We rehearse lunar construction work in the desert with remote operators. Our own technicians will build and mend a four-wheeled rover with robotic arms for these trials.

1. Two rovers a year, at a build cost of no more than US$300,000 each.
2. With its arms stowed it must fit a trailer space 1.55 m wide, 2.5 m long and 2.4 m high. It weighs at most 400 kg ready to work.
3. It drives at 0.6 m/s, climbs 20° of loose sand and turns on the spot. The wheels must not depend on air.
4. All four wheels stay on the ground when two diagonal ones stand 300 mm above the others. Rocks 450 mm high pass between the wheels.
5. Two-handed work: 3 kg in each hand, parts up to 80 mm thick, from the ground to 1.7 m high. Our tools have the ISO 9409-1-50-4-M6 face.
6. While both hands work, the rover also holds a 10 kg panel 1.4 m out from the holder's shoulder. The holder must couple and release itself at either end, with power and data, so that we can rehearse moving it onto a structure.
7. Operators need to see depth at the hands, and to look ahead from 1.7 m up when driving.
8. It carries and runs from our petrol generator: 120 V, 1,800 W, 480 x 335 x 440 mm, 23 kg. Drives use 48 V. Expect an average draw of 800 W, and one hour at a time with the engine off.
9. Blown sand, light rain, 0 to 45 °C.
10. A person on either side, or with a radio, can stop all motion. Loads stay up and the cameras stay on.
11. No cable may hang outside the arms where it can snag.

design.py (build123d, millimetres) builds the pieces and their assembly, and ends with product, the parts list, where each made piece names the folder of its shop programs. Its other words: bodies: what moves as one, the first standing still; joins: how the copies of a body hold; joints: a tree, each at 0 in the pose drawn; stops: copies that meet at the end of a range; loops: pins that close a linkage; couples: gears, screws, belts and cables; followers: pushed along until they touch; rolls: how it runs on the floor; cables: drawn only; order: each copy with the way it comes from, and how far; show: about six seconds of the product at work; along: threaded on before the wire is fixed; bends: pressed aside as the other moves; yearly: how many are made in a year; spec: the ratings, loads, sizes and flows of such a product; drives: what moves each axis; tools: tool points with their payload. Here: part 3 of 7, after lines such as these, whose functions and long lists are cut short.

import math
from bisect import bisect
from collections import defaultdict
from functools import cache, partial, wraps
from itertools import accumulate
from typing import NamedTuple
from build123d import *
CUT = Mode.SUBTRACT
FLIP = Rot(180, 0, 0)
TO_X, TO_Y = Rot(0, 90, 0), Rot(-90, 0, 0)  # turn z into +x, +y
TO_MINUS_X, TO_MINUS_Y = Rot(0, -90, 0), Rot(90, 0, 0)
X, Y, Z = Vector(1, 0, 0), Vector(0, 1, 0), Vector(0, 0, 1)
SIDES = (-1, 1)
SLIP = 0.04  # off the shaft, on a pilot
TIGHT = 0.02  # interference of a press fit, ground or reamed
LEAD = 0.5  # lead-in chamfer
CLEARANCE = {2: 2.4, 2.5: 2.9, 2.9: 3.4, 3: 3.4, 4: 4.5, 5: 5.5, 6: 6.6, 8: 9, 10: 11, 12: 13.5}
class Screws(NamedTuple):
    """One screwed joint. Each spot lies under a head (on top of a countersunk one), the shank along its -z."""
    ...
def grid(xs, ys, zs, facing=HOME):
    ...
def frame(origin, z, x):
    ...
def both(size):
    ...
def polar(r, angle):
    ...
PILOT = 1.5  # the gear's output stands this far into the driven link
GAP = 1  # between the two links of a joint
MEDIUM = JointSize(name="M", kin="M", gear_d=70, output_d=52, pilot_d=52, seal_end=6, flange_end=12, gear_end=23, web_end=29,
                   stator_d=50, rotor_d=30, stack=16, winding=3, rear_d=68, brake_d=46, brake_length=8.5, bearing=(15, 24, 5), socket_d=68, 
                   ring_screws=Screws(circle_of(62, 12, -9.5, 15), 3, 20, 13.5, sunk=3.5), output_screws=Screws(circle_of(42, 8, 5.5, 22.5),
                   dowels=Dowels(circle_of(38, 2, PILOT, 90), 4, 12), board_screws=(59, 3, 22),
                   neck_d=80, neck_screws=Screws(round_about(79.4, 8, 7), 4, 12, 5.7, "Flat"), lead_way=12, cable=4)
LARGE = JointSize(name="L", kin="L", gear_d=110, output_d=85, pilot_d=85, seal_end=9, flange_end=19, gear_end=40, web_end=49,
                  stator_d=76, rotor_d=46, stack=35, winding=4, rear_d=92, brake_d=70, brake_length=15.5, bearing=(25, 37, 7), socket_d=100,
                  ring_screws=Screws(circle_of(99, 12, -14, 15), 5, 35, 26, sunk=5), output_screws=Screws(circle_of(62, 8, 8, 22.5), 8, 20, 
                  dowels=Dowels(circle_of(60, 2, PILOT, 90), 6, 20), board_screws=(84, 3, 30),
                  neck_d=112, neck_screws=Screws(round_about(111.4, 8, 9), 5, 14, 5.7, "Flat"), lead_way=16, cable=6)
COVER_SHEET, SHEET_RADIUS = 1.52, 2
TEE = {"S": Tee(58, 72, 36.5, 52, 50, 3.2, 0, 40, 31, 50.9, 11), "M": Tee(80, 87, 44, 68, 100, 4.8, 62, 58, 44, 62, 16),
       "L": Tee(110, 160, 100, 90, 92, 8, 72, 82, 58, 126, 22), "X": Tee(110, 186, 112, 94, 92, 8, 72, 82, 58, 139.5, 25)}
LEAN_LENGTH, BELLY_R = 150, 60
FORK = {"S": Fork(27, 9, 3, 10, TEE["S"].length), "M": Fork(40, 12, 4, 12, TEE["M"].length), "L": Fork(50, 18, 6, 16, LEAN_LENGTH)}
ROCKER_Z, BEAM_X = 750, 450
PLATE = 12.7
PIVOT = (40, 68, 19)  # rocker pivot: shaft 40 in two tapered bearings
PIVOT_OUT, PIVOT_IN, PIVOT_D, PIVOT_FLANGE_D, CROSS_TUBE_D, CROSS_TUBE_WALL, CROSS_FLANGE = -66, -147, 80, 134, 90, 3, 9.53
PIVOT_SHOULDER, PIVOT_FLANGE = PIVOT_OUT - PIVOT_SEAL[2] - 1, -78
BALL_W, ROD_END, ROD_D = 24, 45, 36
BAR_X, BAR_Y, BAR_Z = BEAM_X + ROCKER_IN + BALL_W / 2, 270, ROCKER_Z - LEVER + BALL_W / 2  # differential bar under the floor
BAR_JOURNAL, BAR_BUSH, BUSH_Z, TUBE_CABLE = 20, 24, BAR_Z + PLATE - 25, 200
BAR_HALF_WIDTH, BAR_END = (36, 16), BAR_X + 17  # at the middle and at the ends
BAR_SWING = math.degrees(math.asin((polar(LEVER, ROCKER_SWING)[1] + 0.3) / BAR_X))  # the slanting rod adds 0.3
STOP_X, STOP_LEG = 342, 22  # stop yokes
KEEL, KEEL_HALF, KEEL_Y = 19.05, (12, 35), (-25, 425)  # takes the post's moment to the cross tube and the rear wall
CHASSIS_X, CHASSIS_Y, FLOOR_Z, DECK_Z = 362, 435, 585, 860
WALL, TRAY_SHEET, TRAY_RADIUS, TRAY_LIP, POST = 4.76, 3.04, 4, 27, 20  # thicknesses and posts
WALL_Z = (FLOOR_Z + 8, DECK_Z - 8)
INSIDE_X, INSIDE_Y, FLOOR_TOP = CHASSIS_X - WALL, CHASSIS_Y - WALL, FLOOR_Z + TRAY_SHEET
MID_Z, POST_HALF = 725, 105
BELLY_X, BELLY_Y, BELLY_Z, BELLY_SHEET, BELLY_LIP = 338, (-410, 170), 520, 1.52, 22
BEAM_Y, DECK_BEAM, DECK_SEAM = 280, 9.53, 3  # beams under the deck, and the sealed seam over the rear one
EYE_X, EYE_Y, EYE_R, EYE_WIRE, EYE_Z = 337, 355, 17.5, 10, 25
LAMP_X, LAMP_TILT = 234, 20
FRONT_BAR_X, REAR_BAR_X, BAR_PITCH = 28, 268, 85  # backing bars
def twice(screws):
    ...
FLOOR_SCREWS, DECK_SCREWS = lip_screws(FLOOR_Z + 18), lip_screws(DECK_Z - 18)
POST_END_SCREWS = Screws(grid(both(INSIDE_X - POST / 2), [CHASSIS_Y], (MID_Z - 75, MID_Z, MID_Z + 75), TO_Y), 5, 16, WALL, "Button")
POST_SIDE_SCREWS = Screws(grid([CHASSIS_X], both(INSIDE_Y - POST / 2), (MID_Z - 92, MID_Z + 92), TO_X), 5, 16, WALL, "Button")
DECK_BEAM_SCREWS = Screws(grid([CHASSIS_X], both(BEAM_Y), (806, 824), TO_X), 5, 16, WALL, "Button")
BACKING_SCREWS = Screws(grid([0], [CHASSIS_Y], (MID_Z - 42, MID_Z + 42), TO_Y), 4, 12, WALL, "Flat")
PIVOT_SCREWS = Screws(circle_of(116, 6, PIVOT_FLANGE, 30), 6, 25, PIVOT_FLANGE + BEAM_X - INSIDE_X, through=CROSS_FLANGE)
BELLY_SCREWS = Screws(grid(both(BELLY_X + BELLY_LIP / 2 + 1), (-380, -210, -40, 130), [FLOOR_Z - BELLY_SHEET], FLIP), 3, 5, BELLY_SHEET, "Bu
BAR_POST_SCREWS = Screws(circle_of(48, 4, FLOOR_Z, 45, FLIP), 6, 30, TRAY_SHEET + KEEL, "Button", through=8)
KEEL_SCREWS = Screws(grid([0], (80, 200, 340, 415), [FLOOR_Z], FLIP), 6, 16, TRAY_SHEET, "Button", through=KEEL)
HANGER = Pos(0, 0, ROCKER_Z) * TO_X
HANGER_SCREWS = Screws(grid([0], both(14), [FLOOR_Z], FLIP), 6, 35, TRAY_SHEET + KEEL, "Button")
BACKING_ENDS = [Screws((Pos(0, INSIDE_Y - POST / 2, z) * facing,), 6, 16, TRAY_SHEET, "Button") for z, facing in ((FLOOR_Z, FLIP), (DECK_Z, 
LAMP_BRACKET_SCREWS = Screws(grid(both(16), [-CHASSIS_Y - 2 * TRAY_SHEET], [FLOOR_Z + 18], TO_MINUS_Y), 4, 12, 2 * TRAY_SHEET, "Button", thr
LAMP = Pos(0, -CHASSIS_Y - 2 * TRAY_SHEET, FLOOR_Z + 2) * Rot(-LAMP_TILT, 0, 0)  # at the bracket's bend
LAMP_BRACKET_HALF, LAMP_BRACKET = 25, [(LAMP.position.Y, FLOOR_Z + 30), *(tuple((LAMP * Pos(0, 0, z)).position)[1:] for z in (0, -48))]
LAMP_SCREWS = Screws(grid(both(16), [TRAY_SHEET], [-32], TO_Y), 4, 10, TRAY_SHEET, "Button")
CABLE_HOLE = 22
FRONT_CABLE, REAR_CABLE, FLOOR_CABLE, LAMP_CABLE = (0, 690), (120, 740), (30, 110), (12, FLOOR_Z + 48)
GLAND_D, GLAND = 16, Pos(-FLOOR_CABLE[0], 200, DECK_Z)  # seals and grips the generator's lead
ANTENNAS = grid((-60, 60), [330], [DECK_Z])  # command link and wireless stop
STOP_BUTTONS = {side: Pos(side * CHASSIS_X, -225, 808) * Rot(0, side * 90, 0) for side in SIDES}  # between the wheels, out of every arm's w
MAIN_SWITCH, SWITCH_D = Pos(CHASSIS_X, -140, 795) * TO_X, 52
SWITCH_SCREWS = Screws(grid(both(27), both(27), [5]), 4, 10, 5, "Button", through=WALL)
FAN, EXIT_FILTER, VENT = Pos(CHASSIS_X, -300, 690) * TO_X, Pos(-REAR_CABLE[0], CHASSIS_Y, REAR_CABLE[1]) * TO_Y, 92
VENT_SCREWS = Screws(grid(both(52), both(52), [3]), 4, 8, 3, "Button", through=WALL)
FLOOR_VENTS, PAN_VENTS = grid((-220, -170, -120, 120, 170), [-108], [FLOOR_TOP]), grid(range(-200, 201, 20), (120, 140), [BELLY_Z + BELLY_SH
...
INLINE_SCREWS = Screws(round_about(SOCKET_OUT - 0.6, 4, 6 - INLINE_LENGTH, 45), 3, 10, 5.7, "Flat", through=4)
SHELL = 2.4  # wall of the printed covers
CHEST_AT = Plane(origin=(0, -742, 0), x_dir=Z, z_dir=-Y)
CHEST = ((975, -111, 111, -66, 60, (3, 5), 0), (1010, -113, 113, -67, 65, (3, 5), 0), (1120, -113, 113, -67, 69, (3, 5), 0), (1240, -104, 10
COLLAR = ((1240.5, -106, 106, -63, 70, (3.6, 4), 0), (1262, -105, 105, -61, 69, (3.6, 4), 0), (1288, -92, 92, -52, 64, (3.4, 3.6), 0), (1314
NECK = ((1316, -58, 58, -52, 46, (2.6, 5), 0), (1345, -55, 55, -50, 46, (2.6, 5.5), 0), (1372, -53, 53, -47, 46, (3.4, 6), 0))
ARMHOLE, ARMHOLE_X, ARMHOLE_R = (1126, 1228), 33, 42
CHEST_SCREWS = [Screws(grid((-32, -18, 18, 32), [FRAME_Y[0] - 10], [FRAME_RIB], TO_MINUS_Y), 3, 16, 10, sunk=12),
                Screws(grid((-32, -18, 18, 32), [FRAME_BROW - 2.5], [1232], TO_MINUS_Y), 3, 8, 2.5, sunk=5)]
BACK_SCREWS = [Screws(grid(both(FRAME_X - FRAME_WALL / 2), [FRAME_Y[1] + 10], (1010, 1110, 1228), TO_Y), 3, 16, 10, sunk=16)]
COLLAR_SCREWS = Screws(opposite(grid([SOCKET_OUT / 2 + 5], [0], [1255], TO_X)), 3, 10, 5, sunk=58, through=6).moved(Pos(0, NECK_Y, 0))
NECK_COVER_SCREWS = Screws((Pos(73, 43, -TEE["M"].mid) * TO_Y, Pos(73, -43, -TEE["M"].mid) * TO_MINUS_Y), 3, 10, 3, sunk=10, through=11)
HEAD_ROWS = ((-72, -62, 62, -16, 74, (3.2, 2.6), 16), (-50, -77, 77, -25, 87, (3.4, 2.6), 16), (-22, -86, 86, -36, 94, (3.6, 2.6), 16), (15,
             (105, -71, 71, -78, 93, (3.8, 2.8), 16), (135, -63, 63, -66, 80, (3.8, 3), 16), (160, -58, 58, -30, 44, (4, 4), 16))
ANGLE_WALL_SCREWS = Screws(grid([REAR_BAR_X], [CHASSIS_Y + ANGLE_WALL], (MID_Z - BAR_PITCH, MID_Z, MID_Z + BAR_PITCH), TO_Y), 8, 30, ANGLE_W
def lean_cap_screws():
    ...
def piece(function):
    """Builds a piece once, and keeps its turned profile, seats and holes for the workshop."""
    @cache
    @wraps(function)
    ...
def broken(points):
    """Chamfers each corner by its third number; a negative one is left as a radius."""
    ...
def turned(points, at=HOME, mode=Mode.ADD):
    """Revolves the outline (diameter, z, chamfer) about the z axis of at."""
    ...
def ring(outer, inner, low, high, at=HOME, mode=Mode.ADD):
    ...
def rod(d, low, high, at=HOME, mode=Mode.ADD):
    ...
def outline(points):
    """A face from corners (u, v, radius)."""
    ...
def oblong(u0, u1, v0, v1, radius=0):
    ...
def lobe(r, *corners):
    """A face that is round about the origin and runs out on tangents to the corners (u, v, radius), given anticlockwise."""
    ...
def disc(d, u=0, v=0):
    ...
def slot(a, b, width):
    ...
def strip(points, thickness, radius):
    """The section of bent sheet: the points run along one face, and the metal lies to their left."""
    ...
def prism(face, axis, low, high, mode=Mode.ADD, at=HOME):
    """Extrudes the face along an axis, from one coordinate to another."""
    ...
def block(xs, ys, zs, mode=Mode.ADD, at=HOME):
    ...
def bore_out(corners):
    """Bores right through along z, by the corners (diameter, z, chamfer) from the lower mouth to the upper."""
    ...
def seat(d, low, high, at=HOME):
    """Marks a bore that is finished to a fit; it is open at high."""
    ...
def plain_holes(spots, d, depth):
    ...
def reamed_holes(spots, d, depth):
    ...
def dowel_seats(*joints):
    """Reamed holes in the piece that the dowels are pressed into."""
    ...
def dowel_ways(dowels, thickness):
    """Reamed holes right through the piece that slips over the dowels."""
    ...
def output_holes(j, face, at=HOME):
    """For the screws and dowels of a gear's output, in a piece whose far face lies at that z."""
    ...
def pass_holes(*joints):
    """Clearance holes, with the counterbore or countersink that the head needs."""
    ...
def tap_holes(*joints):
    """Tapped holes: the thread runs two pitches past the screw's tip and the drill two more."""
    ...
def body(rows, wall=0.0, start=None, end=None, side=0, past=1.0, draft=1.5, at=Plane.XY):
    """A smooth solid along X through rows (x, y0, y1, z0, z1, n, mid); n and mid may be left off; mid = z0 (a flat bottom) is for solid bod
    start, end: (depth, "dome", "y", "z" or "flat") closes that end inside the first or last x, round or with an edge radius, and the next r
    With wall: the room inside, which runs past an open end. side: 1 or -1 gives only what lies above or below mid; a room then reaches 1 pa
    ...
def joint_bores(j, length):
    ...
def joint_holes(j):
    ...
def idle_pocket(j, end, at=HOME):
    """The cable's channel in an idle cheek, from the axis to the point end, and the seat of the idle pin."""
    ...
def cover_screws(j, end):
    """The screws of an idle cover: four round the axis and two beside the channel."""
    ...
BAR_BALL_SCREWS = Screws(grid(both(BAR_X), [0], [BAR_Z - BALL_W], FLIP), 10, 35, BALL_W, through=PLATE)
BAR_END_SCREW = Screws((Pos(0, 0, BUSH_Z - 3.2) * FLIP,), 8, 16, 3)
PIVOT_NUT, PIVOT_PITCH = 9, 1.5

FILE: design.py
@piece
def make_pivot_nut():
    with BuildPart() as part:
        turned([(PIVOT[0], 0), (48, 0), (58, -2), (58, -PIVOT_NUT), (PIVOT[0], -PIVOT_NUT)])
        with PolarLocations(29, 4):
            Box(5, 6, 3 * PIVOT_NUT, mode=CUT)
    return part.part


@piece
def make_pivot_housing():
    wall, bore, width = CHASSIS_X - BEAM_X, PIVOT[1] - TIGHT, PIVOT[2]
    with BuildPart() as part:
        turned([(bore, PIVOT_OUT, LEAD), (PIVOT_D + 8, PIVOT_OUT, 1), (PIVOT_D + 8, PIVOT_FLANGE), (PIVOT_FLANGE_D, PIVOT_FLANGE, 1), (PIVOT_FLANGE_D, wall, LEAD), (PIVOT_D, wall), (PIVOT_D, PIVOT_IN, 1),
                (bore, PIVOT_IN, LEAD), (bore, PIVOT_IN + width), (PIVOT[1] - 6, PIVOT_IN + width), (PIVOT[1] - 6, PIVOT_SHOULDER - width), (bore, PIVOT_SHOULDER - width)])
        pass_holes(PIVOT_SCREWS._replace(grip=PIVOT_FLANGE - wall))
    return part.part


def rocker_frame(side):
    return frame((side * BEAM_X, 0, ROCKER_Z), side * X, -Z)


@piece
def make_cross_tube():
    with BuildPart() as part:
        ring(CROSS_TUBE_D, CROSS_TUBE_D - 2 * CROSS_TUBE_WALL, *both(INSIDE_X - 1))
        plain_holes(grid([0], [CROSS_TUBE_D / 2], both(TUBE_CABLE), TO_Y), 25, 8)
    return part.part


@piece
def make_cross_tube_flange():
    wall = INSIDE_X - BEAM_X
    with BuildPart() as part:
        prism(disc(PIVOT_FLANGE_D + 4), "z", wall - CROSS_FLANGE, wall)
        rod(CROSS_TUBE_D + 0.4, wall - CROSS_FLANGE, wall, mode=CUT)
        tap_holes(PIVOT_SCREWS)
    return part.part


@piece
def make_differential_bar():
    middle, end = BAR_HALF_WIDTH
    with BuildPart() as part:
        with BuildSketch(Plane.XY.offset(BAR_Z)):
            add(outline([(-BAR_END, -end, 14), (0, -middle, 100), (BAR_END, -end, 14), (BAR_END, end, 14), (0, middle, 100), (-BAR_END, end, 14)]))
            with Locations([(side * x, 0) for side in SIDES for x in (95, 205)]):
                SlotOverall(95, 24, mode=CUT)
        extrude(amount=PLATE)
        reamed_holes([Pos(0, 0, BAR_Z + PLATE)], BAR_BUSH - TIGHT, PLATE + LEAD)
        tap_holes(BAR_BALL_SCREWS)
    return part.part


@piece
def make_bar_bush():
    with BuildPart() as part:
        ring(BAR_BUSH, BAR_JOURNAL, BUSH_Z, BAR_Z + PLATE)
    return part.part


@piece
def make_bar_post():
    journal, flange = BAR_JOURNAL - 2 * SLIP, FLOOR_TOP + KEEL
    with BuildPart() as part:
        turned([(0, BUSH_Z - 0.2), (journal, BUSH_Z - 0.2, LEAD), (journal, BAR_Z + PLATE + 0.1), (30, BAR_Z + PLATE + 0.1, LEAD), (30, flange), (62, flange), (62, flange + 8, 1), (0, flange + 8)])
        tap_holes(BAR_POST_SCREWS, BAR_END_SCREW)
    return part.part


@piece
def make_keel():
    """Runs from the rear wall past the bar's post to the hanger under the cross tube."""
    (narrow, wide), (front, rear) = KEEL_HALF, KEEL_Y
    half = [(narrow, front, 4), (narrow, BAR_Y - 90, 60), (wide + 2, BAR_Y, 60), (narrow, BAR_Y + 90, 60), (narrow, rear, 4)]
    with BuildPart() as part:
        prism(outline([*half, *((-x, y, r) for x, y, r in half[::-1])]) - disc(30.3, 0, BAR_Y), "z", FLOOR_TOP, FLOOR_TOP + KEEL)
        plain_holes([spot * Pos(0, 0, -TRAY_SHEET) for s in (BAR_POST_SCREWS.moved(Pos(0, BAR_Y, 0)), HANGER_SCREWS) for spot in s.spots], CLEARANCE[6], KEEL + LEAD)
        tap_holes(KEEL_SCREWS)
    return part.part


@piece
def make_keel_hanger():
    """Welded round the cross tube's middle; its x points down."""
    foot, half = ROCKER_Z - FLOOR_TOP - KEEL, -KEEL_Y[0]
    with BuildPart() as part:
        prism(lobe(CROSS_TUBE_D / 2 + 9, (foot, -half), (foot, half)) - disc(CROSS_TUBE_D + 0.4) - outline([(56, -33, 6), (foot - 26, -18, 6), (foot - 26, 18, 6), (56, 33, 6)]), "z", *both(PLATE / 2))
        tap_holes(HANGER_SCREWS.moved(HANGER.inverse()))
    return part.part


def stop_gap():
    """Half the yoke's opening: where the swung bar's edge crosses its outer face."""
    middle, end = BAR_HALF_WIDTH
    x, y = polar(middle, 90 + BAR_SWING)
    return round(y + (STOP_X + PLATE / 2 - x) * math.tan(math.radians(BAR_SWING) - math.atan((middle - end) / BAR_END)), 1)


STOP_SCREWS = Screws(grid([0], both(stop_gap() + STOP_LEG / 2), [FLOOR_TOP]), 8, 16, TRAY_SHEET, "Button")
STOP_YOKES = grid(both(STOP_X), [BAR_Y], [0])


@piece
def make_stop_yoke():
    """Hangs under the floor round the differential bar; its legs end the swing of both rockers."""
    inner, outer, sill = stop_gap(), stop_gap() + STOP_LEG, BAR_Z - 1.5
    with BuildPart() as part:
        prism(outline([(-outer, FLOOR_Z), (-outer, sill - 12, 10), (outer, sill - 12, 10), (outer, FLOOR_Z), (inner, FLOOR_Z), (inner, sill, 1), (-inner, sill, 1), (-inner, FLOOR_Z)]), "x", *both(PLATE / 2))
        tap_holes(STOP_SCREWS)
    return part.part


@piece
def make_bar_washer():
    with BuildPart() as part:
        ring(32, 8.4, BUSH_Z - 3.2, BUSH_Z - 0.2)
    return part.part


ROD_STUD = Screws((Pos(ROD_END, 0, 0) * TO_X,), 10, 16, 0)


@piece
def make_rod_end():
    """Round the ball's centre, its shank along +x."""
    with BuildPart() as part:
        rod(36, *both(6))
        turned([(0, 12), (11, 12), (24, 26), (24, ROD_END), (0, ROD_END)], TO_X)
        Sphere(11.05, mode=CUT)
        tap_holes(ROD_STUD)
    return part.part


@piece
def make_rod_end_ball():
    with BuildPart() as part:
        Sphere(11)
        rod(14, *both(BALL_W / 2))
        rod(10.1, *both(BALL_W), mode=CUT)
    return part.part


@piece
def make_differential_rod():
    """M10 at both ends."""
    half = BAR_Y / 2 - ROD_END
    end = [(0, half + ROD_STUD.length), (10, half + ROD_STUD.length, 1), (10, half + 3), (7.8, half + 3), (7.8, half), (ROD_D, half, 4)]
    with BuildPart() as part:
        turned([*end, *((p[0], -p[1], *p[2:]) for p in end[::-1])])
    return part.part


# ---------------------------------------------------------------- chassis

def tray(half_x, span_y, z, lip, sheet, radius, ledge=0, lips=(1, 1)):
    """A sheet with its outer face at z, two side lips, and a lip at each end that lips names; with a ledge, the side lips turn outward."""
    way, edge = math.copysign(1, lip), radius + sheet
    order = lambda points: points[::int(way)]
    top = z + lip
    sides = [(-half_x, top), (-half_x, z), (half_x, z), (half_x, top)]
    if ledge:
        sides = [(-half_x - ledge, top - sheet), (-half_x, top - sheet), *sides[1:3], (half_x, top - sheet), (half_x + ledge, top - sheet)]
    prism(strip(order(sides), sheet, radius), "y", span_y[0] + lips[0] * (edge + 1), span_y[1] - lips[1] * (edge + 1))
    prism(strip(order([(span_y[0], top), (span_y[0], z), (span_y[1], z), (span_y[1], top)][1 - lips[0]:3 + lips[1]]), sheet, radius), "x", *both(half_x - edge - 1))


def lamp_screws():
    return [LAMP_BRACKET_SCREWS.moved(Pos(side * LAMP_X, 0, 0)) for side in SIDES]


@piece
def make_floor():
    with BuildPart() as part:
        tray(CHASSIS_X + TRAY_SHEET, both(CHASSIS_Y + TRAY_SHEET), FLOOR_Z, TRAY_LIP, TRAY_SHEET, TRAY_RADIUS)
        plain_holes([Pos(0, BAR_Y, FLOOR_TOP)], 30.3, TRAY_SHEET + LEAD)
        plain_holes(grid(both(FLOOR_CABLE[0]), [FLOOR_CABLE[1]], [FLOOR_TOP]), CABLE_HOLE, TRAY_SHEET + LEAD)
        pass_holes(*map(twice, FLOOR_SCREWS), *(MOUNT_SCREWS.moved(at) for at in TRAYS.values()), *(STOP_SCREWS.moved(at) for at in STOP_YOKES))
        pass_holes(*(s._replace(grip=TRAY_SHEET) for s in (BAR_POST_SCREWS.moved(Pos(0, BAR_Y, 0)), KEEL_SCREWS, HANGER_SCREWS)), *backing_screws(0))
        plain_holes(clinch_nuts("Floor"), CLINCH_HOLE, TRAY_SHEET + LEAD)
        plain_holes(FLOOR_VENTS, 30, TRAY_SHEET + LEAD)
        plain_holes([spot * Pos(0, 0, -TRAY_SHEET) for s in lamp_screws() for spot in s.spots], CLEARANCE[4], TRAY_SHEET + LEAD)
        tap_holes(BELLY_SCREWS, *equipment_screws("Floor"), *equipment_screws("Belly"))
    return part.part


EYES = grid(both(EYE_X), both(EYE_Y), [DECK_Z])


# Each part of the deck: its span and its end lips. The front one lifts off over battery and trays; the rear one stays under the arm's bracket.
DECKS = {"Deck": ((-CHASSIS_Y - TRAY_SHEET, BEAM_Y - DECK_SEAM / 2), (1, 0)), "Rear deck": ((BEAM_Y + DECK_SEAM / 2, CHASSIS_Y + TRAY_SHEET), (0, 1))}


def on_deck(name, spots):
    return tuple(spot for spot in spots if (spot.position.Y > BEAM_Y) == (name == "Rear deck"))


def deck_screws(name):
    return [s._replace(spots=on_deck(name, s.spots)) for s in (*map(twice, DECK_SCREWS), *backing_screws(1))]


@piece
def make_deck(name):
    span, lips = DECKS[name]
    with BuildPart() as part:
        tray(CHASSIS_X + TRAY_SHEET, span, DECK_Z, -TRAY_LIP, TRAY_SHEET, TRAY_RADIUS, lips=lips)
        plain_holes(on_deck(name, EYES), CLEARANCE[10], TRAY_SHEET + LEAD)
        plain_holes(on_deck(name, (GLAND, *ANTENNAS)), GLAND_D + 0.3, TRAY_SHEET + LEAD)
        if name in EARTH_LUGS:
            plain_holes(clinch_nuts(name), CLINCH_HOLE, TRAY_SHEET + LEAD)
        pass_holes(*(s for s in deck_screws(name) if s.spots))
    return part.part


@piece
def make_seam_seal():
    """Lies on the rear beam, squeezed between the edges of the two decks."""
    with BuildPart() as part:
        prism(outline(broken([(-0.6 * DECK_SEAM, -TRAY_SHEET), (0.6 * DECK_SEAM, -TRAY_SHEET), (0.6 * DECK_SEAM, 0, 0.6), (-0.6 * DECK_SEAM, 0, 0.6)])), "x", *both(INSIDE_X - 6))
    return part.part


@piece
def make_belly_pan():
    with BuildPart() as part:
        tray(BELLY_X, BELLY_Y, BELLY_Z, FLOOR_Z - BELLY_Z, BELLY_SHEET, SHEET_RADIUS, BELLY_LIP)
        pass_holes(BELLY_SCREWS)
        plain_holes(clinch_nuts("Belly pan"), CLINCH_HOLE, BELLY_SHEET + LEAD)
        plain_holes(PAN_VENTS, 8, BELLY_SHEET + LEAD)
    return part.part


@piece
def make_side_wall(side):
    """The right one is drawn half a turn from where it stands."""
    with BuildPart() as part:
        block((INSIDE_X, CHASSIS_X), both(INSIDE_Y), WALL_Z)
        if side > 0:
            vent(FAN)
            plain_holes([MAIN_SWITCH], SWITCH_D + 1, WALL + LEAD)
            tap_holes(VENT_SCREWS.moved(FAN), SWITCH_SCREWS.moved(MAIN_SWITCH))
        plain_holes([Rot(0, 0, 180 * (side < 0)) * STOP_BUTTONS[side]], 22.3, WALL + LEAD)
        plain_holes([Pos(CHASSIS_X, 0, ROCKER_Z) * TO_X], PIVOT_D + 0.3, WALL + LEAD)
        plain_holes([Pos(CHASSIS_X, spot.position.Y, spot.position.Z) * TO_X for spot in PIVOT_SCREWS.moved(rocker_frame(1)).spots], CLEARANCE[6], WALL + LEAD)
        pass_holes(POST_SIDE_SCREWS, DECK_BEAM_SCREWS)
        tap_holes(FLOOR_SCREWS[0], DECK_SCREWS[0])
    return part.part


def vent(at):
    prism(oblong(*both(VENT / 2), *both(VENT / 2), 3), "z", -WALL, 0, CUT, at)


def end_wall(bar_x, cable, *vents):
    block(both(CHASSIS_X), (INSIDE_Y, CHASSIS_Y), WALL_Z)
    for at in vents:
        vent(at)
    plain_holes(grid(both(bar_x), [CHASSIS_Y], (MID_Z - BAR_PITCH, MID_Z, MID_Z + BAR_PITCH), TO_Y), CLEARANCE[8], WALL + LEAD)
    plain_holes([Pos(cable[0], CHASSIS_Y, cable[1]) * TO_Y], CABLE_HOLE, WALL + LEAD)
    pass_holes(POST_END_SCREWS, *(BACKING_SCREWS.moved(Pos(x, 0, 0)) for x in both(bar_x)))
    tap_holes(FLOOR_SCREWS[1], DECK_SCREWS[1])


@piece
def make_front_wall():
    """Drawn half a turn from where it stands."""
    with BuildPart() as part:
        end_wall(FRONT_BAR_X, FRONT_CABLE)
        tap_holes(*(s.moved(Rot(0, 0, 180)) for s in lamp_screws()))
        plain_holes(grid(both(LAMP_X), [CHASSIS_Y], [LAMP_CABLE[1]], TO_Y), LAMP_CABLE[0], WALL + LEAD)
    return part.part


@piece
def make_rear_wall():
    with BuildPart() as part:
        end_wall(REAR_BAR_X, REAR_CABLE, EXIT_FILTER)
        tap_holes(VENT_SCREWS.moved(EXIT_FILTER))
    return part.part


POST_AT = Pos(INSIDE_X - POST / 2, INSIDE_Y - POST / 2, MID_Z)


@piece
def make_corner_post():
    with BuildPart() as part:
        Box(POST, POST, 2 * POST_HALF)
        for screws in (POST_END_SCREWS.moved(POST_AT.inverse()), POST_SIDE_SCREWS.moved(POST_AT.inverse())):
            tap_holes(screws._replace(spots=[spot for spot in screws.spots if spot.position.length < 2 * POST_HALF]))
    return part.part


@piece
def make_backing_bar():
    """Stands behind an end wall from floor to deck, and takes the column's or the rear bracket's moment into both."""
    with BuildPart() as part:
        block(both(POST / 2), (INSIDE_Y - POST, INSIDE_Y), (FLOOR_TOP, DECK_Z - TRAY_SHEET))
        tap_holes(BACKING_SCREWS, ANGLE_WALL_SCREWS.moved(Pos(-REAR_BAR_X, 0, 0)), *BACKING_ENDS)
    return part.part

@piece
def make_deck_beam():
    top, low = DECK_Z - TRAY_SHEET, 797
    with BuildPart() as part:
        prism(outline(broken([(-INSIDE_X, low), (INSIDE_X, low), (INSIDE_X, top, 6), (-INSIDE_X, top, 6)])), "y", *both(DECK_BEAM / 2))
        for x in range(-270, 271, 108):
            prism(slot((x - 28, (top + low) / 2), (x + 28, (top + low) / 2), 38), "y", *both(DECK_BEAM), CUT)
        ends = DECK_BEAM_SCREWS._replace(spots=DECK_BEAM_SCREWS.spots[2:]).moved(Pos(0, -BEAM_Y, 0))
        tap_holes(twice(ends))
    return part.part


@piece
def make_tray(name):
    with BuildPart() as part:
        prism(oblong(*both(TRAY_HALF[0]), *both(TRAY_HALF[1]), 8), "z", -TRAY_SHEET, 0)
        pass_holes(TRAY_SCREWS)
        tap_holes(*(s.moved(TRAYS[name].inverse()) for s in equipment_screws(name)))
    return part.part


@piece
def make_tray_mount():
    with BuildPart() as part:
        rod(20, -TRAY_SHEET - MOUNT, -TRAY_SHEET)
        tap_holes(*(s._replace(spots=s.spots[:1]).moved(MOUNT_SPOTS[0].inverse()) for s in (TRAY_SCREWS, MOUNT_SCREWS)))
    return part.part


def socket_of(name):
    """The face of a box's row of sockets: z points out of it."""
    _, (_, width, height), _, on, _ = EQUIPMENT[name]
    if on == "Belly":
        return Pos(0, -width / 2 - 5, height / 2) * TO_MINUS_Y
    return Pos(0, width / 2 + 5, height - 35) * TO_Y if name == "Battery" else Pos(0, 9 - width / 2, height + 5)


@piece
def make_grommet(hole, sheet):
    with BuildPart() as part:
        turned([(hole - 5, 1.5), (hole + 3, 1.5, 1), (hole + 3, 0), (hole, 0), (hole, -sheet), (hole + 1.6, -sheet), (hole - 1, -sheet - 2), (hole - 5, -sheet - 2)])
    return part.part


@piece
def make_equipment(name):
    """A bought box on a base with four ears, with cooling ribs and a connector."""
    length, width, height = EQUIPMENT[name][1]
    with BuildPart() as part:
        prism(oblong(*both(length / 2 + 12), *both(width / 2), 3), "z", 0, 3)
        prism(oblong(*both(length / 2), *both(width / 2 - 1), 4), "z", 3, height)
        with Locations(Pos(0, 0, height)), GridLocations(12, 1, int(length // 12) - 1 if name != "Battery" else 1, 1):
            Box(6, width, 8, mode=CUT)
        block(both(min(length / 2 - 4, 60)), both(6), (-11, 0), at=socket_of(name))
        pass_holes(ear_screws(name))
    return part.part


@piece
def make_clinch_nut():
    with BuildPart() as part:
        turned([(5, -0.9), (CLINCH_HOLE, -0.9), (CLINCH_HOLE, 0), (8.7, 0), (8.7, 2), (5, 2)])
    return part.part


@piece
def make_earth_lug():
    """Its teeth bite through the anodising."""
    with BuildPart() as part:
        prism(lobe(5, (16, -2.5), (16, 2.5)) - disc(5.3), "z", -EARTH_SCREW.grip, 0)
        block((9, 16), both(2), (0, 2.5))
    return part.part


@piece
def make_stop_button():
    with BuildPart() as part:
        turned([(0, -45), (22, -45), (22, 0), (30, 0), (30, 12), (22, 12), (22, 18), (40, 18), (40, 28, 4), (0, 30)])
    return part.part


@piece
def make_stop_button_nut():
    with BuildPart() as part:
        ring(30, 22, -WALL - 6, -WALL)
    return part.part


@piece
def make_main_switch():
    with BuildPart() as part:
        prism(oblong(*both(34), *both(34), 6), "z", 0, SWITCH_SCREWS.grip)
        turned([(0, -45), (SWITCH_D, -45, 2), (SWITCH_D, 18, 3), (0, 18)])
        prism(slot((-18, 0), (18, 0), 12), "z", 18, 34)
        pass_holes(SWITCH_SCREWS)
    return part.part


@piece
def make_vent_filter(depth):
    """A louvred frame over a filter mat; depth: how far it stands into the box, with a fan or without."""
    half = VENT / 2 - 0.3
    with BuildPart() as part:
        prism(oblong(*both(58), *both(58), 5), "z", 0, VENT_SCREWS.grip)
        prism(oblong(*both(half), *both(half), 4), "z", -depth, 9)
        with Locations(Pos(0, 0, 9)), GridLocations(10, 1, 8, 1):
            Box(5, VENT - 14, 10, mode=CUT)
        rod(VENT - 8, -depth, 6 - depth, mode=CUT)
        pass_holes(VENT_SCREWS)
    return part.part


def hexagon(across, low, high):
    with BuildSketch(mode=Mode.PRIVATE) as sketch:
        RegularPolygon(across / 2, 6, major_radius=False)
    prism(sketch.sketch, "z", low, high)


@piece
def make_cable_gland():
    with BuildPart() as part:
        hexagon(19, 0, 3.5)
        turned([(0, -8), (GLAND_D, -8, 0.8), (GLAND_D, 0), (15.2, 0), (15.2, 5.5), (21.2, 5.5, 0.5), (21.2, 19), (15.2, 25), (0, 25)])
        rod(8, -8, 25, mode=CUT)
    return part.part


@piece
def make_antenna():
    with BuildPart() as part:
        turned([(0, -12), (GLAND_D, -12, 0.8), (GLAND_D, 0), (28, 0), (28, 12, 3), (16, 24), (12, 120, 3), (0, 120)])
    return part.part


@piece
def make_lock_nut():
    with BuildPart() as part:
        hexagon(22, -TRAY_SHEET - 4.5, -TRAY_SHEET)
        rod(GLAND_D, -TRAY_SHEET - 4.5, -TRAY_SHEET, mode=CUT)
    return part.part


@piece
def make_eye_bolt():
    with BuildPart() as part:
        turned([(0, -17), (10, -17, 1), (10, 0), (25, 0), (22, 9), (0, 9)])
        with Locations(Pos(0, 0, EYE_Z - 2) * TO_Y):
            Torus(EYE_R, EYE_WIRE / 2)
    return part.part


@piece
def make_eye_nut():
    with BuildPart() as part:
        hexagon(16, 0, 8.4)
        rod(10, 0, 8.4, mode=CUT)
    return part.part


@piece
def make_lamp_bracket():
    with BuildPart() as part:
        prism(strip(LAMP_BRACKET, TRAY_SHEET, TRAY_RADIUS), "x", *both(LAMP_BRACKET_HALF))
        pass_holes(LAMP_BRACKET_SCREWS._replace(grip=TRAY_SHEET), LAMP_SCREWS.moved(LAMP))
    return part.part


@piece
def make_work_lamp():
    with BuildPart() as part:
        prism(oblong(*both(28), -62, 6, 8), "y", -44, -4)
        block(both(22), (-4, 0), (-46, -8))
        rod(16, 6, 22, Pos(0, -26, 0))
        rod(34, -63, -59, Pos(0, -24, 0), CUT)
        tap_holes(LAMP_SCREWS)
    return part.part


@piece
def make_generator():
    with BuildPart() as part:
        prism(outline([(-185, 0, 10), (188, 0, 14), (196, 325, 20), (226, 380, 5), (120, GENERATOR_TOP), (-135, GENERATOR_TOP), (-222, 386, 5), (-232, 364, 5), (-200, 328, 20), (-208, 70, 20)]), "y", *both(GENERATOR_HALF))
        turned([(0, 385), (56, 385), (56, 415), (46, 428), (14, 428), (12, 440), (0, 440)], Pos(148, 0, 0))
        prism(oblong(-10, 104, 215, 275, 8), "y", -GENERATOR_HALF, 14 - GENERATOR_HALF, CUT)
        block((16, 80), (4 - GENERATOR_HALF, 14 - GENERATOR_HALF), (246, 260))
        dial = Pos(95, -GENERATOR_HALF, 172) * TO_MINUS_Y
        rod(52, 0, 6, dial)
        block(both(24), both(5), (6, 14), at=dial * Rot(0, 0, 30))
        for z in range(110, 291, 20):  # cooling louvres in both ends
            for x in ((-215, -199), (186, 200)):
                block(x, both(90), (z, z + 8), CUT)
        plain_holes(grid((-170, -60, 60, 165), [-GENERATOR_HALF], [40], TO_MINUS_Y), 10, 5)
    return part.part


@piece
def make_generator_cover():
    """Both side panels, the top between them and the carrying handle."""
    outer, top = GENERATOR_HALF + GENERATOR_PANEL, GENERATOR_TOP + 4
    with BuildPart() as part:
        prism(outline([(-140, 76), (180, 76), (180, 150), (152, 186), (152, 290), (116, top), (-128, top), (-190, 292), (-194, 150)]), "y", *both(outer))
        block(both(250), both(GENERATOR_HALF), (0, GENERATOR_TOP), CUT)
        prism(outline([(-22, 140), (100, 130), (138, 170), (138, 286), (-22, 286)]), "y", -outer, -GENERATOR_HALF, CUT)
        prism(outline([(-112, top), (92, top), (80, 440, 10), (-82, 440, 16)]), "y", *both(20))
        prism(oblong(-76, 52, top, 422, 6), "y", *both(20), CUT)
        for side in SIDES:
            face = (side * outer, side * (outer - 2))
            for z in (92, 112, 132):
                prism(outline([(142, z), (170, z + 22), (170, z + 32), (142, z + 10)]), "y", *face, CUT)
            prism(oblong(-182, 148, 308, 312), "y", *face, CUT)
        plain_holes(grid((-92, 68), [-20], [top + 14], TO_MINUS_Y), 9, 4)
    return part.part


@piece
def make_generator_wheel():
    with BuildPart() as part:
        turned([(0, 0), (95, 0, 4), (95, 28, 5), (70, 28), (68, 20), (0, 20)])
        with Locations(Pos(0, 0, 23)), PolarLocations(17, 5):
            Box(36, 8, 6)
    return part.part


@piece
def make_strap():
    """In the generator's frame: from the right front eye bolt over the top to the right rear one."""
    front, rear = ((GENERATOR.inverse() * eye * Pos(0, 0, EYE_Z - 2 + EYE_R)).position for eye in EYES[:2])
    edge, top, loop = GENERATOR_HALF + GENERATOR_PANEL + 0.5, GENERATOR_TOP + 4, EYE_WIRE / 2 + 0.7
    run = [(front.X, front.Y + 0.7, front.Z + loop, 5), (front.X, front.Y + 8, front.Z + 30, STRAP_W), (STRAP_X, -edge, top, STRAP_W), (STRAP_X, edge, top, STRAP_W),
           (rear.X + 14, rear.Y - 13, rear.Z + 30, STRAP_W), (rear.X, rear.Y - 0.7, rear.Z + loop, 5)]
    line = [Vector(0, y, z) for _, y, z, _ in run]
    normals = [X.cross((b - a).normalized()) for a, b in zip(line, line[1:])]
    sections = []
    for k, (x, y, z, width) in enumerate(run):
        before, after = normals[max(k - 1, 0)], normals[min(k, len(normals) - 1)]
        p, thick = Vector(x, y, z), (before + after) * (STRAP_T / (1 + before.dot(after)))
        sections.append(Face(Wire.make_polygon([p - X * width / 2, p + X * width / 2, p + X * width / 2 + thick, p - X * width / 2 + thick])))
    with BuildPart() as part:
        for pair in zip(sections, sections[1:]):
            loft(pair, ruled=True)
        for eye in (front, rear):
            ring(EYE_WIRE + 0.8 + 2 * STRAP_T, EYE_WIRE + 0.8, *both(3), Pos(eye) * TO_Y)
    return part.part


# ---------------------------------------------------------------- lift column

@piece
def make_column_spine():
    """A channel that carries the rails; its pad bears on the chassis between the lips."""
    inner = COLUMN_X - SPINE_RIB
    with BuildPart() as part:
        block(both(COLUMN_X), (SPINE_RIB_END, COLUMN_BACK), SPINE_Z)
        block(both(inner), (SPINE_RIB_END, SPINE_FACE), SPINE_Z, CUT)
        block(both(COLUMN_X - 14), (COLUMN_BACK, -CHASSIS_Y), (FLOOR_Z + TRAY_LIP + 4, DECK_Z - TRAY_LIP - 4))
        for low, high in ((655, 710), (740, 795)):  # the chassis' wall closes these
            prism(oblong(*both(48), low, high, 10), "y", SPINE_FACE, -CHASSIS_Y, CUT)
        for half, low, high in ((48, 840, 965), (74, 1110, 1215)):
            prism(oblong(*both(half), low, high, 10), "y", SPINE_FACE, COLUMN_BACK - 2, CUT)
        pass_holes(COLUMN_SCREWS._replace(grip=-CHASSIS_Y - SPINE_FACE), STAY_SCREWS, BRACKET_SCREWS)
        dowel_ways(BRACKET_DOWELS, BRACKET_SCREWS.grip)
        tap_holes(*(RAIL_SCREWS.moved(Pos(x, 0, 0)) for x in both(RAIL_X)), column_end_screws(0), column_end_screws(1), *(LIMIT_SCREWS.moved(at) for at in LIMIT_SWITCHES))
    return part.part


def column_end(top):
    z = (SPINE_Z[1], COLUMN_Z[1]) if top else (COLUMN_Z[0], SPINE_Z[0])
    prism(outline([(-COLUMN_X, COLUMN_BACK), (-COLUMN_X, COLUMN_FRONT + COLUMN_CORNER, 3), (COLUMN_CORNER - COLUMN_X, COLUMN_FRONT, 3),
                   (COLUMN_X - COLUMN_CORNER, COLUMN_FRONT, 3), (COLUMN_X, COLUMN_FRONT + COLUMN_CORNER, 3), (COLUMN_X, COLUMN_BACK)]), "z", *z)
    for side in SIDES:
        prism(oblong(side * 24, side * 76, -584, -470, 10), "z", *((z[0], z[1] - 3) if top else (z[0] + 3, z[1])), CUT)
    if not top:
        turned([(0, z[1]), (26, z[1]), (26, z[1] - 8), (21, z[1] - 8), (21, z[1] - 9.5), (0, z[1] - 9.5)], SCREW_AXIS, CUT)
        seat(26, z[1] - 8, z[1], SCREW_AXIS)
        plain_holes(grid(both(50), (-570, -484), [z[0] + 3]), 6, 3 + LEAD)  # drains
        tap_holes(BUFFER_STUD._replace(through=PLATE).moved(BUFFERS[0]))
    pass_holes(column_end_screws(top))
    tap_holes(*(column_cover_screws(side, [sum(z) / 2]) for side in SIDES), STRIP_SCREWS._replace(spots=STRIP_SCREWS.spots[top::2]))


@piece
def make_column_foot():
    with BuildPart() as part:
        column_end(0)
    return part.part


@piece
def make_column_top():
    with BuildPart() as part:
        column_end(1)
    return part.part


@piece
def make_column_cover(side):
    with BuildPart() as part:
        prism(strip([(side * x, y) for x, y in COLUMN_COVER][::-side], COVER_SHEET, SHEET_RADIUS), "z", *COLUMN_Z)
        pass_holes(column_cover_screws(side, COVER_Z))
    return part.part


@piece
def make_cover_stay():
    with BuildPart() as part:
        block(both(SPINE_RIB / 2), (STAY_END, SPINE_RIB_END), both(STAY_H / 2))
        to_stay = Pos(SPINE_RIB / 2 - COLUMN_X, 0, 0)
        tap_holes(STAY_SCREWS._replace(spots=(Pos(0, COLUMN_BACK, 0) * TO_Y,)), column_cover_screws(1, [0])._replace(through=SPINE_RIB).moved(to_stay))
    return part.part


@piece
def make_slot_strip():
    with BuildPart() as part:
        block(both(STRIP_HALF), (COLUMN_FRONT - COVER_SHEET, COLUMN_FRONT), COLUMN_Z)
        pass_holes(STRIP_SCREWS)
    return part.part


@piece
def make_slot_brush(towards):
    """Its foot is bonded behind a sheet's edge at x = 0. The bristles reach the slot's middle, and lie folded back along the carriage's rib."""
    tip, gap, (set_back, bristles), wall = (SLOT_HALF - STRIP_HALF) / 2 - 0.05, CARRIAGE_RIB[0] - STRIP_HALF, BRUSH, 1.2
    section = [(-BRUSH_FOOT, 0), (0, 0), (0, set_back), (tip, set_back), (tip, set_back + bristles), (-3, set_back + bristles), (-3, set_back), (-wall, set_back), (-wall, wall), (-BRUSH_FOOT, wall)]
    parted = (CARRIAGE_Z[0] - LEAD, CARRIAGE_Z[1] + LEAD)
    with BuildPart() as part:
        prism(outline([(towards * x, y) for x, y in section][::towards]), "z", SPINE_Z[0] + LEAD, SPINE_Z[1] - LEAD)
        block((towards * gap, towards * (tip + LEAD)), (set_back, set_back + bristles), parted, CUT)
        block((towards * (gap - wall), towards * gap), (set_back, set_back + tip), parted)
    return part.part


@piece
def make_lift_bracket():
    """A C from one block, with the seats of bearing and motor bored in line."""
    front, (low, floor), (roof, top) = SCREW_AXIS.position.Y - 31, SUPPORT_SHELF, MOTOR_SHELF
    with BuildPart() as part:
        prism(outline([(SPINE_FACE, low), (SPINE_FACE, top), (front, top), (front, roof), (BRACKET_WALL, roof, 4.2), (BRACKET_WALL, floor, 4.2), (front, floor), (front, low)]), "x", *both(BRACKET_HALF))
        prism(oblong(BRACKET_WALL + 7, SPINE_FACE - 7, floor + 12, roof - 12, 8.2), "x", *both(BRACKET_HALF), CUT)
        for d, span in ((SUPPORT_PILOT, SUPPORT_SHELF), (MOTOR_PILOT, MOTOR_SHELF)):
            rod(d, *span, SCREW_AXIS, CUT)
            seat(d, *span, SCREW_AXIS)
        tap_holes(BRACKET_SCREWS, SUPPORT_SCREWS, LIFT_MOTOR_SCREWS, BUFFER_STUD.moved(BUFFERS[1]))
        dowel_seats(BRACKET_DOWELS)
    return part.part


@piece
def make_buffer():
    with BuildPart() as part:
        turned([(0, -BUFFER_STUD.length), (BUFFER_STUD.m, -BUFFER_STUD.length, 0.4), (BUFFER_STUD.m, 0), (BUFFER_D, 0), (BUFFER_D, BUFFER, 2), (0, BUFFER)])
    return part.part


@piece
def make_limit_switch():
    with BuildPart() as part:
        prism(oblong(*both(14), *both(8), 2), "z", 0, LIMIT_SCREWS.grip + LIMIT_SCREWS.sunk)
        pass_holes(LIMIT_SCREWS)
    return part.part


RAIL_SECTION = [(side * (RAIL_W / 2 - groove), y) for side in SIDES for groove, y in ((0, 0), (0, -5), (2, -7), (0, -9), (0, -RAIL_H))[::-side]]


@piece
def make_rail():
    with BuildPart() as part:
        prism(outline(RAIL_SECTION), "z", *RAIL_Z, at=Pos(0, SPINE_FACE, 0))
        pass_holes(RAIL_SCREWS)
    return part.part


@piece
def make_rail_block():
    with BuildPart() as part:
        block(both(17), (CARRIAGE_BACK, SPINE_FACE - 4), both(25))
        prism(outline([(x + math.copysign(0.03, x), y - 0.03 * (y == -RAIL_H)) for x, y in RAIL_SECTION]), "z", *both(26), CUT, Pos(0, SPINE_FACE, 0))
        tap_holes(BLOCK_SCREWS)
    return part.part


@piece
def make_carriage():
    """A plate on the four blocks, two ribs that pass the slot, and a shelf for the ball nut."""
    with BuildPart() as part:
        block(both(81), (CARRIAGE_BACK - 10, CARRIAGE_BACK), CARRIAGE_Z)
        block(both(CARRIAGE_RIB[1]), (CARRIAGE_FRONT, CARRIAGE_BACK), CARRIAGE_Z)
        room = oblong(*both(CARRIAGE_RIB[0]), CARRIAGE_FRONT - 20, CARRIAGE_BACK - 10, 8)
        prism(room, "z", CARRIAGE_Z[0], NUT_Z[0], CUT)
        prism(room, "z", NUT_Z[1], CARRIAGE_Z[1], CUT)
        prism(oblong(*both(CARRIAGE_RIB[0]), CARRIAGE_FRONT - 20, -548, 8), "z", *NUT_Z, CUT)
        prism(oblong(*both(CARRIAGE_RIB[0]), CARRIAGE_NOTCH, CARRIAGE_Z[1] + 20, 8.2), "y", CARRIAGE_BACK - 20, CARRIAGE_BACK, CUT)
        for span in ((CARRIAGE_Z[0] + 26, NUT_Z[0] - 6), (NUT_Z[1] + 6, CARRIAGE_Z[1] - 16)):
            prism(oblong(-592, -506, *span, 10), "x", *both(CARRIAGE_RIB[1]), CUT)
        prism(oblong(CARRIAGE_FRONT - 20, -570, CARRIAGE_Z[0] - 20, CARRIAGE_Z[0] + 13, 10), "x", *both(CARRIAGE_RIB[1]), CUT)  # room for a finger over the column's foot
        block((CARRIAGE_RIB[0], CARRIAGE_RIB[1]), (CARRIAGE_FRONT, -585), (RIB_CABLE[1] - 4.5, RIB_CABLE[1] + 4.5), CUT)  # the torso's lead is laid in from the side
        rod(28.2, *NUT_Z, SCREW_AXIS, CUT)
        pass_holes(*(BLOCK_SCREWS.moved(at) for at in BLOCKS))
        tap_holes(NUT_SCREWS, CROSS_PLATE_SCREWS)
    return part.part


@piece
def make_ball_screw():
    with BuildPart() as part:
        turned([(0, SPINE_Z[0] - 8), (10, SPINE_Z[0] - 8, LEAD), (10, SPINE_Z[0]), (13, SPINE_Z[0]), (13, SPINE_Z[0] + 6), (SCREW_D, SPINE_Z[0] + 8), (SCREW_D, SUPPORT_Z - 14),
                (12, SUPPORT_Z - 14), (12, SUPPORT_Z + 22), (10, SUPPORT_Z + 22), (10, COUPLING_Z[0] + 10, LEAD), (0, COUPLING_Z[0] + 10)])
    return part.part


@piece
def make_ball_nut():
    with BuildPart() as part:
        turned([(SCREW_D + 0.1, NUT_Z[0] - 10), (48, NUT_Z[0] - 10), (48, NUT_Z[0]), (28, NUT_Z[0]), (28, NUT_Z[0] + 32), (SCREW_D + 0.1, NUT_Z[0] + 32)])
        pass_holes(NUT_SCREWS.moved(SCREW_AXIS.inverse()))
    return part.part


@piece
def make_screw_support(inner):
    low, pilot = SUPPORT_Z - 14, SUPPORT_PILOT - SLIP
    with BuildPart() as part:
        if inner:
            turned([(12, low), (18, low), (18, low + 8), (22, low + 8), (22, low + 14), (18, low + 14), (18, SUPPORT_Z + 22), (12, SUPPORT_Z + 22)])
        else:
            turned([(18.1, low), (pilot, low, LEAD), (pilot, SUPPORT_Z), (52, SUPPORT_Z), (52, SUPPORT_Z + 10), (18.1, SUPPORT_Z + 10)])
            ring(22.1, 0, low + 7.95, low + 14.05, mode=CUT)
            pass_holes(SUPPORT_SCREWS.moved(SCREW_AXIS.inverse()))
    return part.part


@piece
def make_coupling():
    """Two slit clamp hubs and a flexing middle."""
    low, high = COUPLING_Z
    with BuildPart() as part:
        turned([(10, low), (32, low), (32, low + 10), (27, low + 10), (27, high - 10), (32, high - 10), (32, high), (MOTOR_SHAFT, high), (MOTOR_SHAFT, high - 10), (22, high - 10), (22, low + 10), (10, low + 10)])
        block((0, 17), both(0.5), COUPLING_Z, CUT)
        pass_holes(COUPLING_SCREWS)
        tap_holes(COUPLING_SCREWS)
    return part.part


@piece
def make_lift_motor(shaft):
    face, screws = MOTOR_SHELF[1], LIFT_MOTOR_SCREWS.moved(SCREW_AXIS.inverse())
    with BuildPart() as part:
        if shaft:
            turned([(0, COUPLING_Z[1] - 10), (MOTOR_SHAFT, COUPLING_Z[1] - 10, LEAD), (MOTOR_SHAFT, face + 10), (28, face + 10), (28, face + 60), (0, face + 60)])
        else:
            prism(oblong(*both(30), *both(30), 2), "z", face, face + MOTOR_LENGTH)
            rod(MOTOR_PILOT - SLIP, face - 3, face)
            turned([(0, face - 3), (MOTOR_SHAFT + 0.1, face - 3), (MOTOR_SHAFT + 0.1, face + 9.9), (28.6, face + 9.9), (28.6, face + 60.1), (0, face + 60.1)], mode=CUT)
            for spot in screws.spots:
                prism(slot((0, 0), (10, 0), 11), "z", 0, MOTOR_LENGTH, CUT, spot)
            pass_holes(screws)
    return part.part


@piece
def make_cross_plate():
    half = LEAN_LENGTH / 2 + GAP / 2 + PILOT
    with BuildPart() as part:
        block(both(half), (CARRIAGE_FRONT - CROSS_PLATE, CARRIAGE_FRONT), CARRIAGE_Z)
        prism(oblong(*both(22), 882, 1008, 10) + slot((0, RIB_CABLE[1] + 2), (RIB_CABLE[0], RIB_CABLE[1] + 2), 20), "y", CARRIAGE_FRONT - CROSS_PLATE, CARRIAGE_FRONT, CUT)
        pass_holes(CROSS_PLATE_SCREWS)
        tap_holes(CHEEK_SCREWS.moved(LEAN), IDLE_CHEEK_SCREWS.moved(LEAN))
        dowel_seats(CHEEK_DOWELS.moved(LEAN), IDLE_CHEEK_DOWELS.moved(LEAN))
    return part.part


CHEEK = [(CARRIAGE_Z[1] - LEAN_Z, CHEEK_BACK), (CARRIAGE_Z[0] - LEAN_Z, CHEEK_BACK)]


def lean_cheek(low, high):
    prism(lobe(FORK["L"].radius, (54, 70, 12), (CHEEK[0][0], 98), *CHEEK), "z", low, high)


@piece
def make_drive_cheek():
    with BuildPart() as part:
        lean_cheek(PILOT, FORK["L"].drive_face)
        output_holes(LARGE, FORK["L"].drive_face)
        pass_holes(CHEEK_SCREWS)
        dowel_ways(CHEEK_DOWELS, FORK["L"].cheek)
    return part.part


@piece
def make_idle_cheek():
    f = FORK["L"]
    with BuildPart() as part:
        lean_cheek(f.idle_face, f.idle_face + f.cheek)
        idle_pocket(LARGE, LEAN_CABLE)
        prism(slot(tuple(0.8 * v for v in LEAN_CABLE), LEAN_CABLE, f.channel), "z", f.idle_face, f.idle_face + f.cheek, CUT)
        pass_holes(IDLE_CHEEK_SCREWS)
        dowel_ways(IDLE_CHEEK_DOWELS, f.cheek)
        tap_holes(cover_screws(LARGE, LEAN_CABLE))
    return part.part


# ---------------------------------------------------------------- torso

@piece
def make_lean_housing():
    """The torso's belly: round below, with a flat on top for the frame."""
    with BuildPart() as part:
        prism(lobe(BELLY_R, (BELLY_R, -BELLY_R + 0.5), (BELLY_R, BELLY_R - 0.5)), "z", -LEAN_LENGTH, -GAP)
        bore_out(joint_bores(LARGE, LEAN_LENGTH))
        joint_holes(LARGE)
        plain_holes([Pos(BELLY_R, 0, -BELLY_CABLE) * TO_X], 18, 18)
        pass_holes(lean_cap_screws())
        tap_holes(FRAME_SCREWS.moved(LEAN.inverse()))
    return part.part


def shoulder_frame(side):
    return frame((side * (FRAME_X + DRUM_LENGTH), SHOULDER_Y, SHOULDER_Z), side * X, -Z)


@piece
def make_torso_frame():
    neck, inner = Pos(0, NECK_Y, 0), FRAME_X - FRAME_WALL
    with BuildPart() as part:
        block(both(62), FRAME_Y, (FRAME_FOOT, FRAME_FOOT + 12))
        block(both(FRAME_X), FRAME_Y, (FRAME_FOOT, FRAME_TOP))
        block(both(FRAME_X), (FRAME_BROW, FRAME_Y[0]), (FRAME_TOP - 12, FRAME_TOP))
        ring(SOCKET_OUT, INLINE_D, FRAME_TOP, FRAME_TOP + 22, neck)
        for span in ((FRAME_FOOT + 10, FRAME_RIB - 5), (FRAME_RIB + 5, FRAME_TOP - 14)):
            prism(oblong(*both(inner), *span, 8.2), "y", FRAME_BROW, FRAME_Y[1], CUT)
        for span in ((FRAME_FOOT + 22, FRAME_RIB - 15), (FRAME_RIB + 15, SHOULDER_Z - 56)):
            prism(oblong(FRAME_Y[0] + 18, FRAME_Y[1] - 18, *span, 12), "x", *both(FRAME_X), CUT)
        rod(64, *both(FRAME_X), Pos(0, SHOULDER_Y, SHOULDER_Z) * TO_X, CUT)
        rod(50, FRAME_TOP - 24, FRAME_TOP, neck, CUT)
        plain_holes([Pos((LEAN * Pos(0, 0, -BELLY_CABLE)).position.X, LEAN_Y, FRAME_FOOT) * FLIP], 18, 12 + LEAD)
        pass_holes(FRAME_SCREWS, INLINE_SCREWS.moved(NECK_PAN))
        tap_holes(*(DRUM_SCREWS.moved(shoulder_frame(side)) for side in SIDES), *CHEST_SCREWS, *BACK_SCREWS, COLLAR_SCREWS, SPLITTER_SCREWS)
    return part.part


@piece
def make_splitter():
    deep, wide, high = SPLITTER
    with BuildPart() as part:
        prism(oblong(LEAN_Y - wide, LEAN_Y + wide, FRAME_RIB - high, FRAME_RIB + high, 2), "x", FRAME_X, FRAME_X + deep)
        pass_holes(SPLITTER_SCREWS)
    return part.part


def bosses(outer, *joints):
    """Posts round screws, from the piece that they bear on out to the cover's wall."""
    for s in joints:
        for spot in s.spots:
            add(Solid.make_cylinder(5, s.grip + s.sunk + 20).moved(spot * Pos(0, 0, -s.grip)) & outer)


def chest_half(side, screws):
    ends = dict(start=(7, "flat"), draft=0, at=CHEST_AT)
    add(body(CHEST, side=side, **ends))
    add(body(CHEST, SHELL, side=side, **ends), mode=CUT)
    bosses(body(CHEST, SHELL / 2, side=side, **ends), *screws)
    block(both(63), (FRAME_Y[0] - 1, FRAME_Y[1] + 1), (FRAME_FOOT - 5, FRAME_FOOT + 14), CUT)
    for way in SIDES:
        rod(DRUM_D + 4, FRAME_X, 130, Pos(0, SHOULDER_Y, SHOULDER_Z) * Rot(0, way * 90, 0), CUT)
        if side > 0:
            prism(oblong(way * ARMHOLE_X, way * 200, *ARMHOLE, ARMHOLE_R), "y", -830, SHOULDER_Y + 10, CUT)
        else:  # the edge behind the drum is blunted
            turned([(0, 90), (54, 90), (78, 114), (0, 114)], Pos(0, SHOULDER_Y + 24, SHOULDER_Z) * Rot(0, way * 90, 0), CUT)
    if side > 0:
        prism(oblong(*both(10), FRAME_RIB - 15, FRAME_RIB - 8, 1.5), "y", -830, FRAME_Y[0] - 5, CUT)
    pass_holes(*screws)


@piece
def make_chest_cover():
    with BuildPart() as part:
        chest_half(1, CHEST_SCREWS)
    return part.part


@piece
def make_back_cover():
    with BuildPart() as part:
        chest_half(-1, BACK_SCREWS)
    return part.part

@piece
def make_collar_cover():
    with BuildPart() as part:
        add(body(COLLAR, end=(4, "flat"), draft=0, at=CHEST_AT))
        add(body(COLLAR, SHELL, end=(4, "flat"), draft=0, at=CHEST_AT), mode=CUT)
        bosses(body(COLLAR, SHELL / 2, end=(4, "flat"), draft=0, at=CHEST_AT), COLLAR_SCREWS)
        rod(INLINE_D + 3, 1300, 1320, Pos(0, NECK_Y, 0), CUT)
        pass_holes(COLLAR_SCREWS)
    return part.part


def on_neck(output, j, way):
    """The frame of a tee whose neck sits on that output, with its own output facing way."""
    along, t = Plane(output).z_dir, TEE[j.name]
    return frame(output.position + along * t.reach + way * t.mid, way, -along)


NECK_TILT = on_neck(NECK_PAN, MEDIUM, X)


def neck_cover_screw(side):
    screws = NECK_COVER_SCREWS.moved(NECK_TILT)
    return screws._replace(spots=[spot for spot in screws.spots if side * Plane(spot).z_dir.Y < 0])


@piece
def make_neck_cover(side):
    """The front or the back half; the round front lets the cheeks pass when the head looks down."""
    at, screws = Plane(origin=(0, NECK_Y, 0), x_dir=Z, z_dir=-Y), neck_cover_screw(side)
    with BuildPart() as part:
        add(body(NECK, side=side, draft=0, at=at))
        add(body(NECK, SHELL, side=side, draft=0, at=at), mode=CUT)
        bosses(body(NECK, SHELL / 2, side=side, draft=0, at=at), screws)
        for z in (1328, 1339, 1350, 1361) * (side < 0):
            prism(slot((NECK_Y + 6, z - 3), (NECK_Y + 32, z + 3), 4), "x", *both(70), CUT)
        pass_holes(screws)
    return part.part


# ---------------------------------------------------------------- head

def head_skin(wall=0.0):
    return body(HEAD_ROWS, wall, start=(12, "flat"), end=(6, "flat"), draft=0)
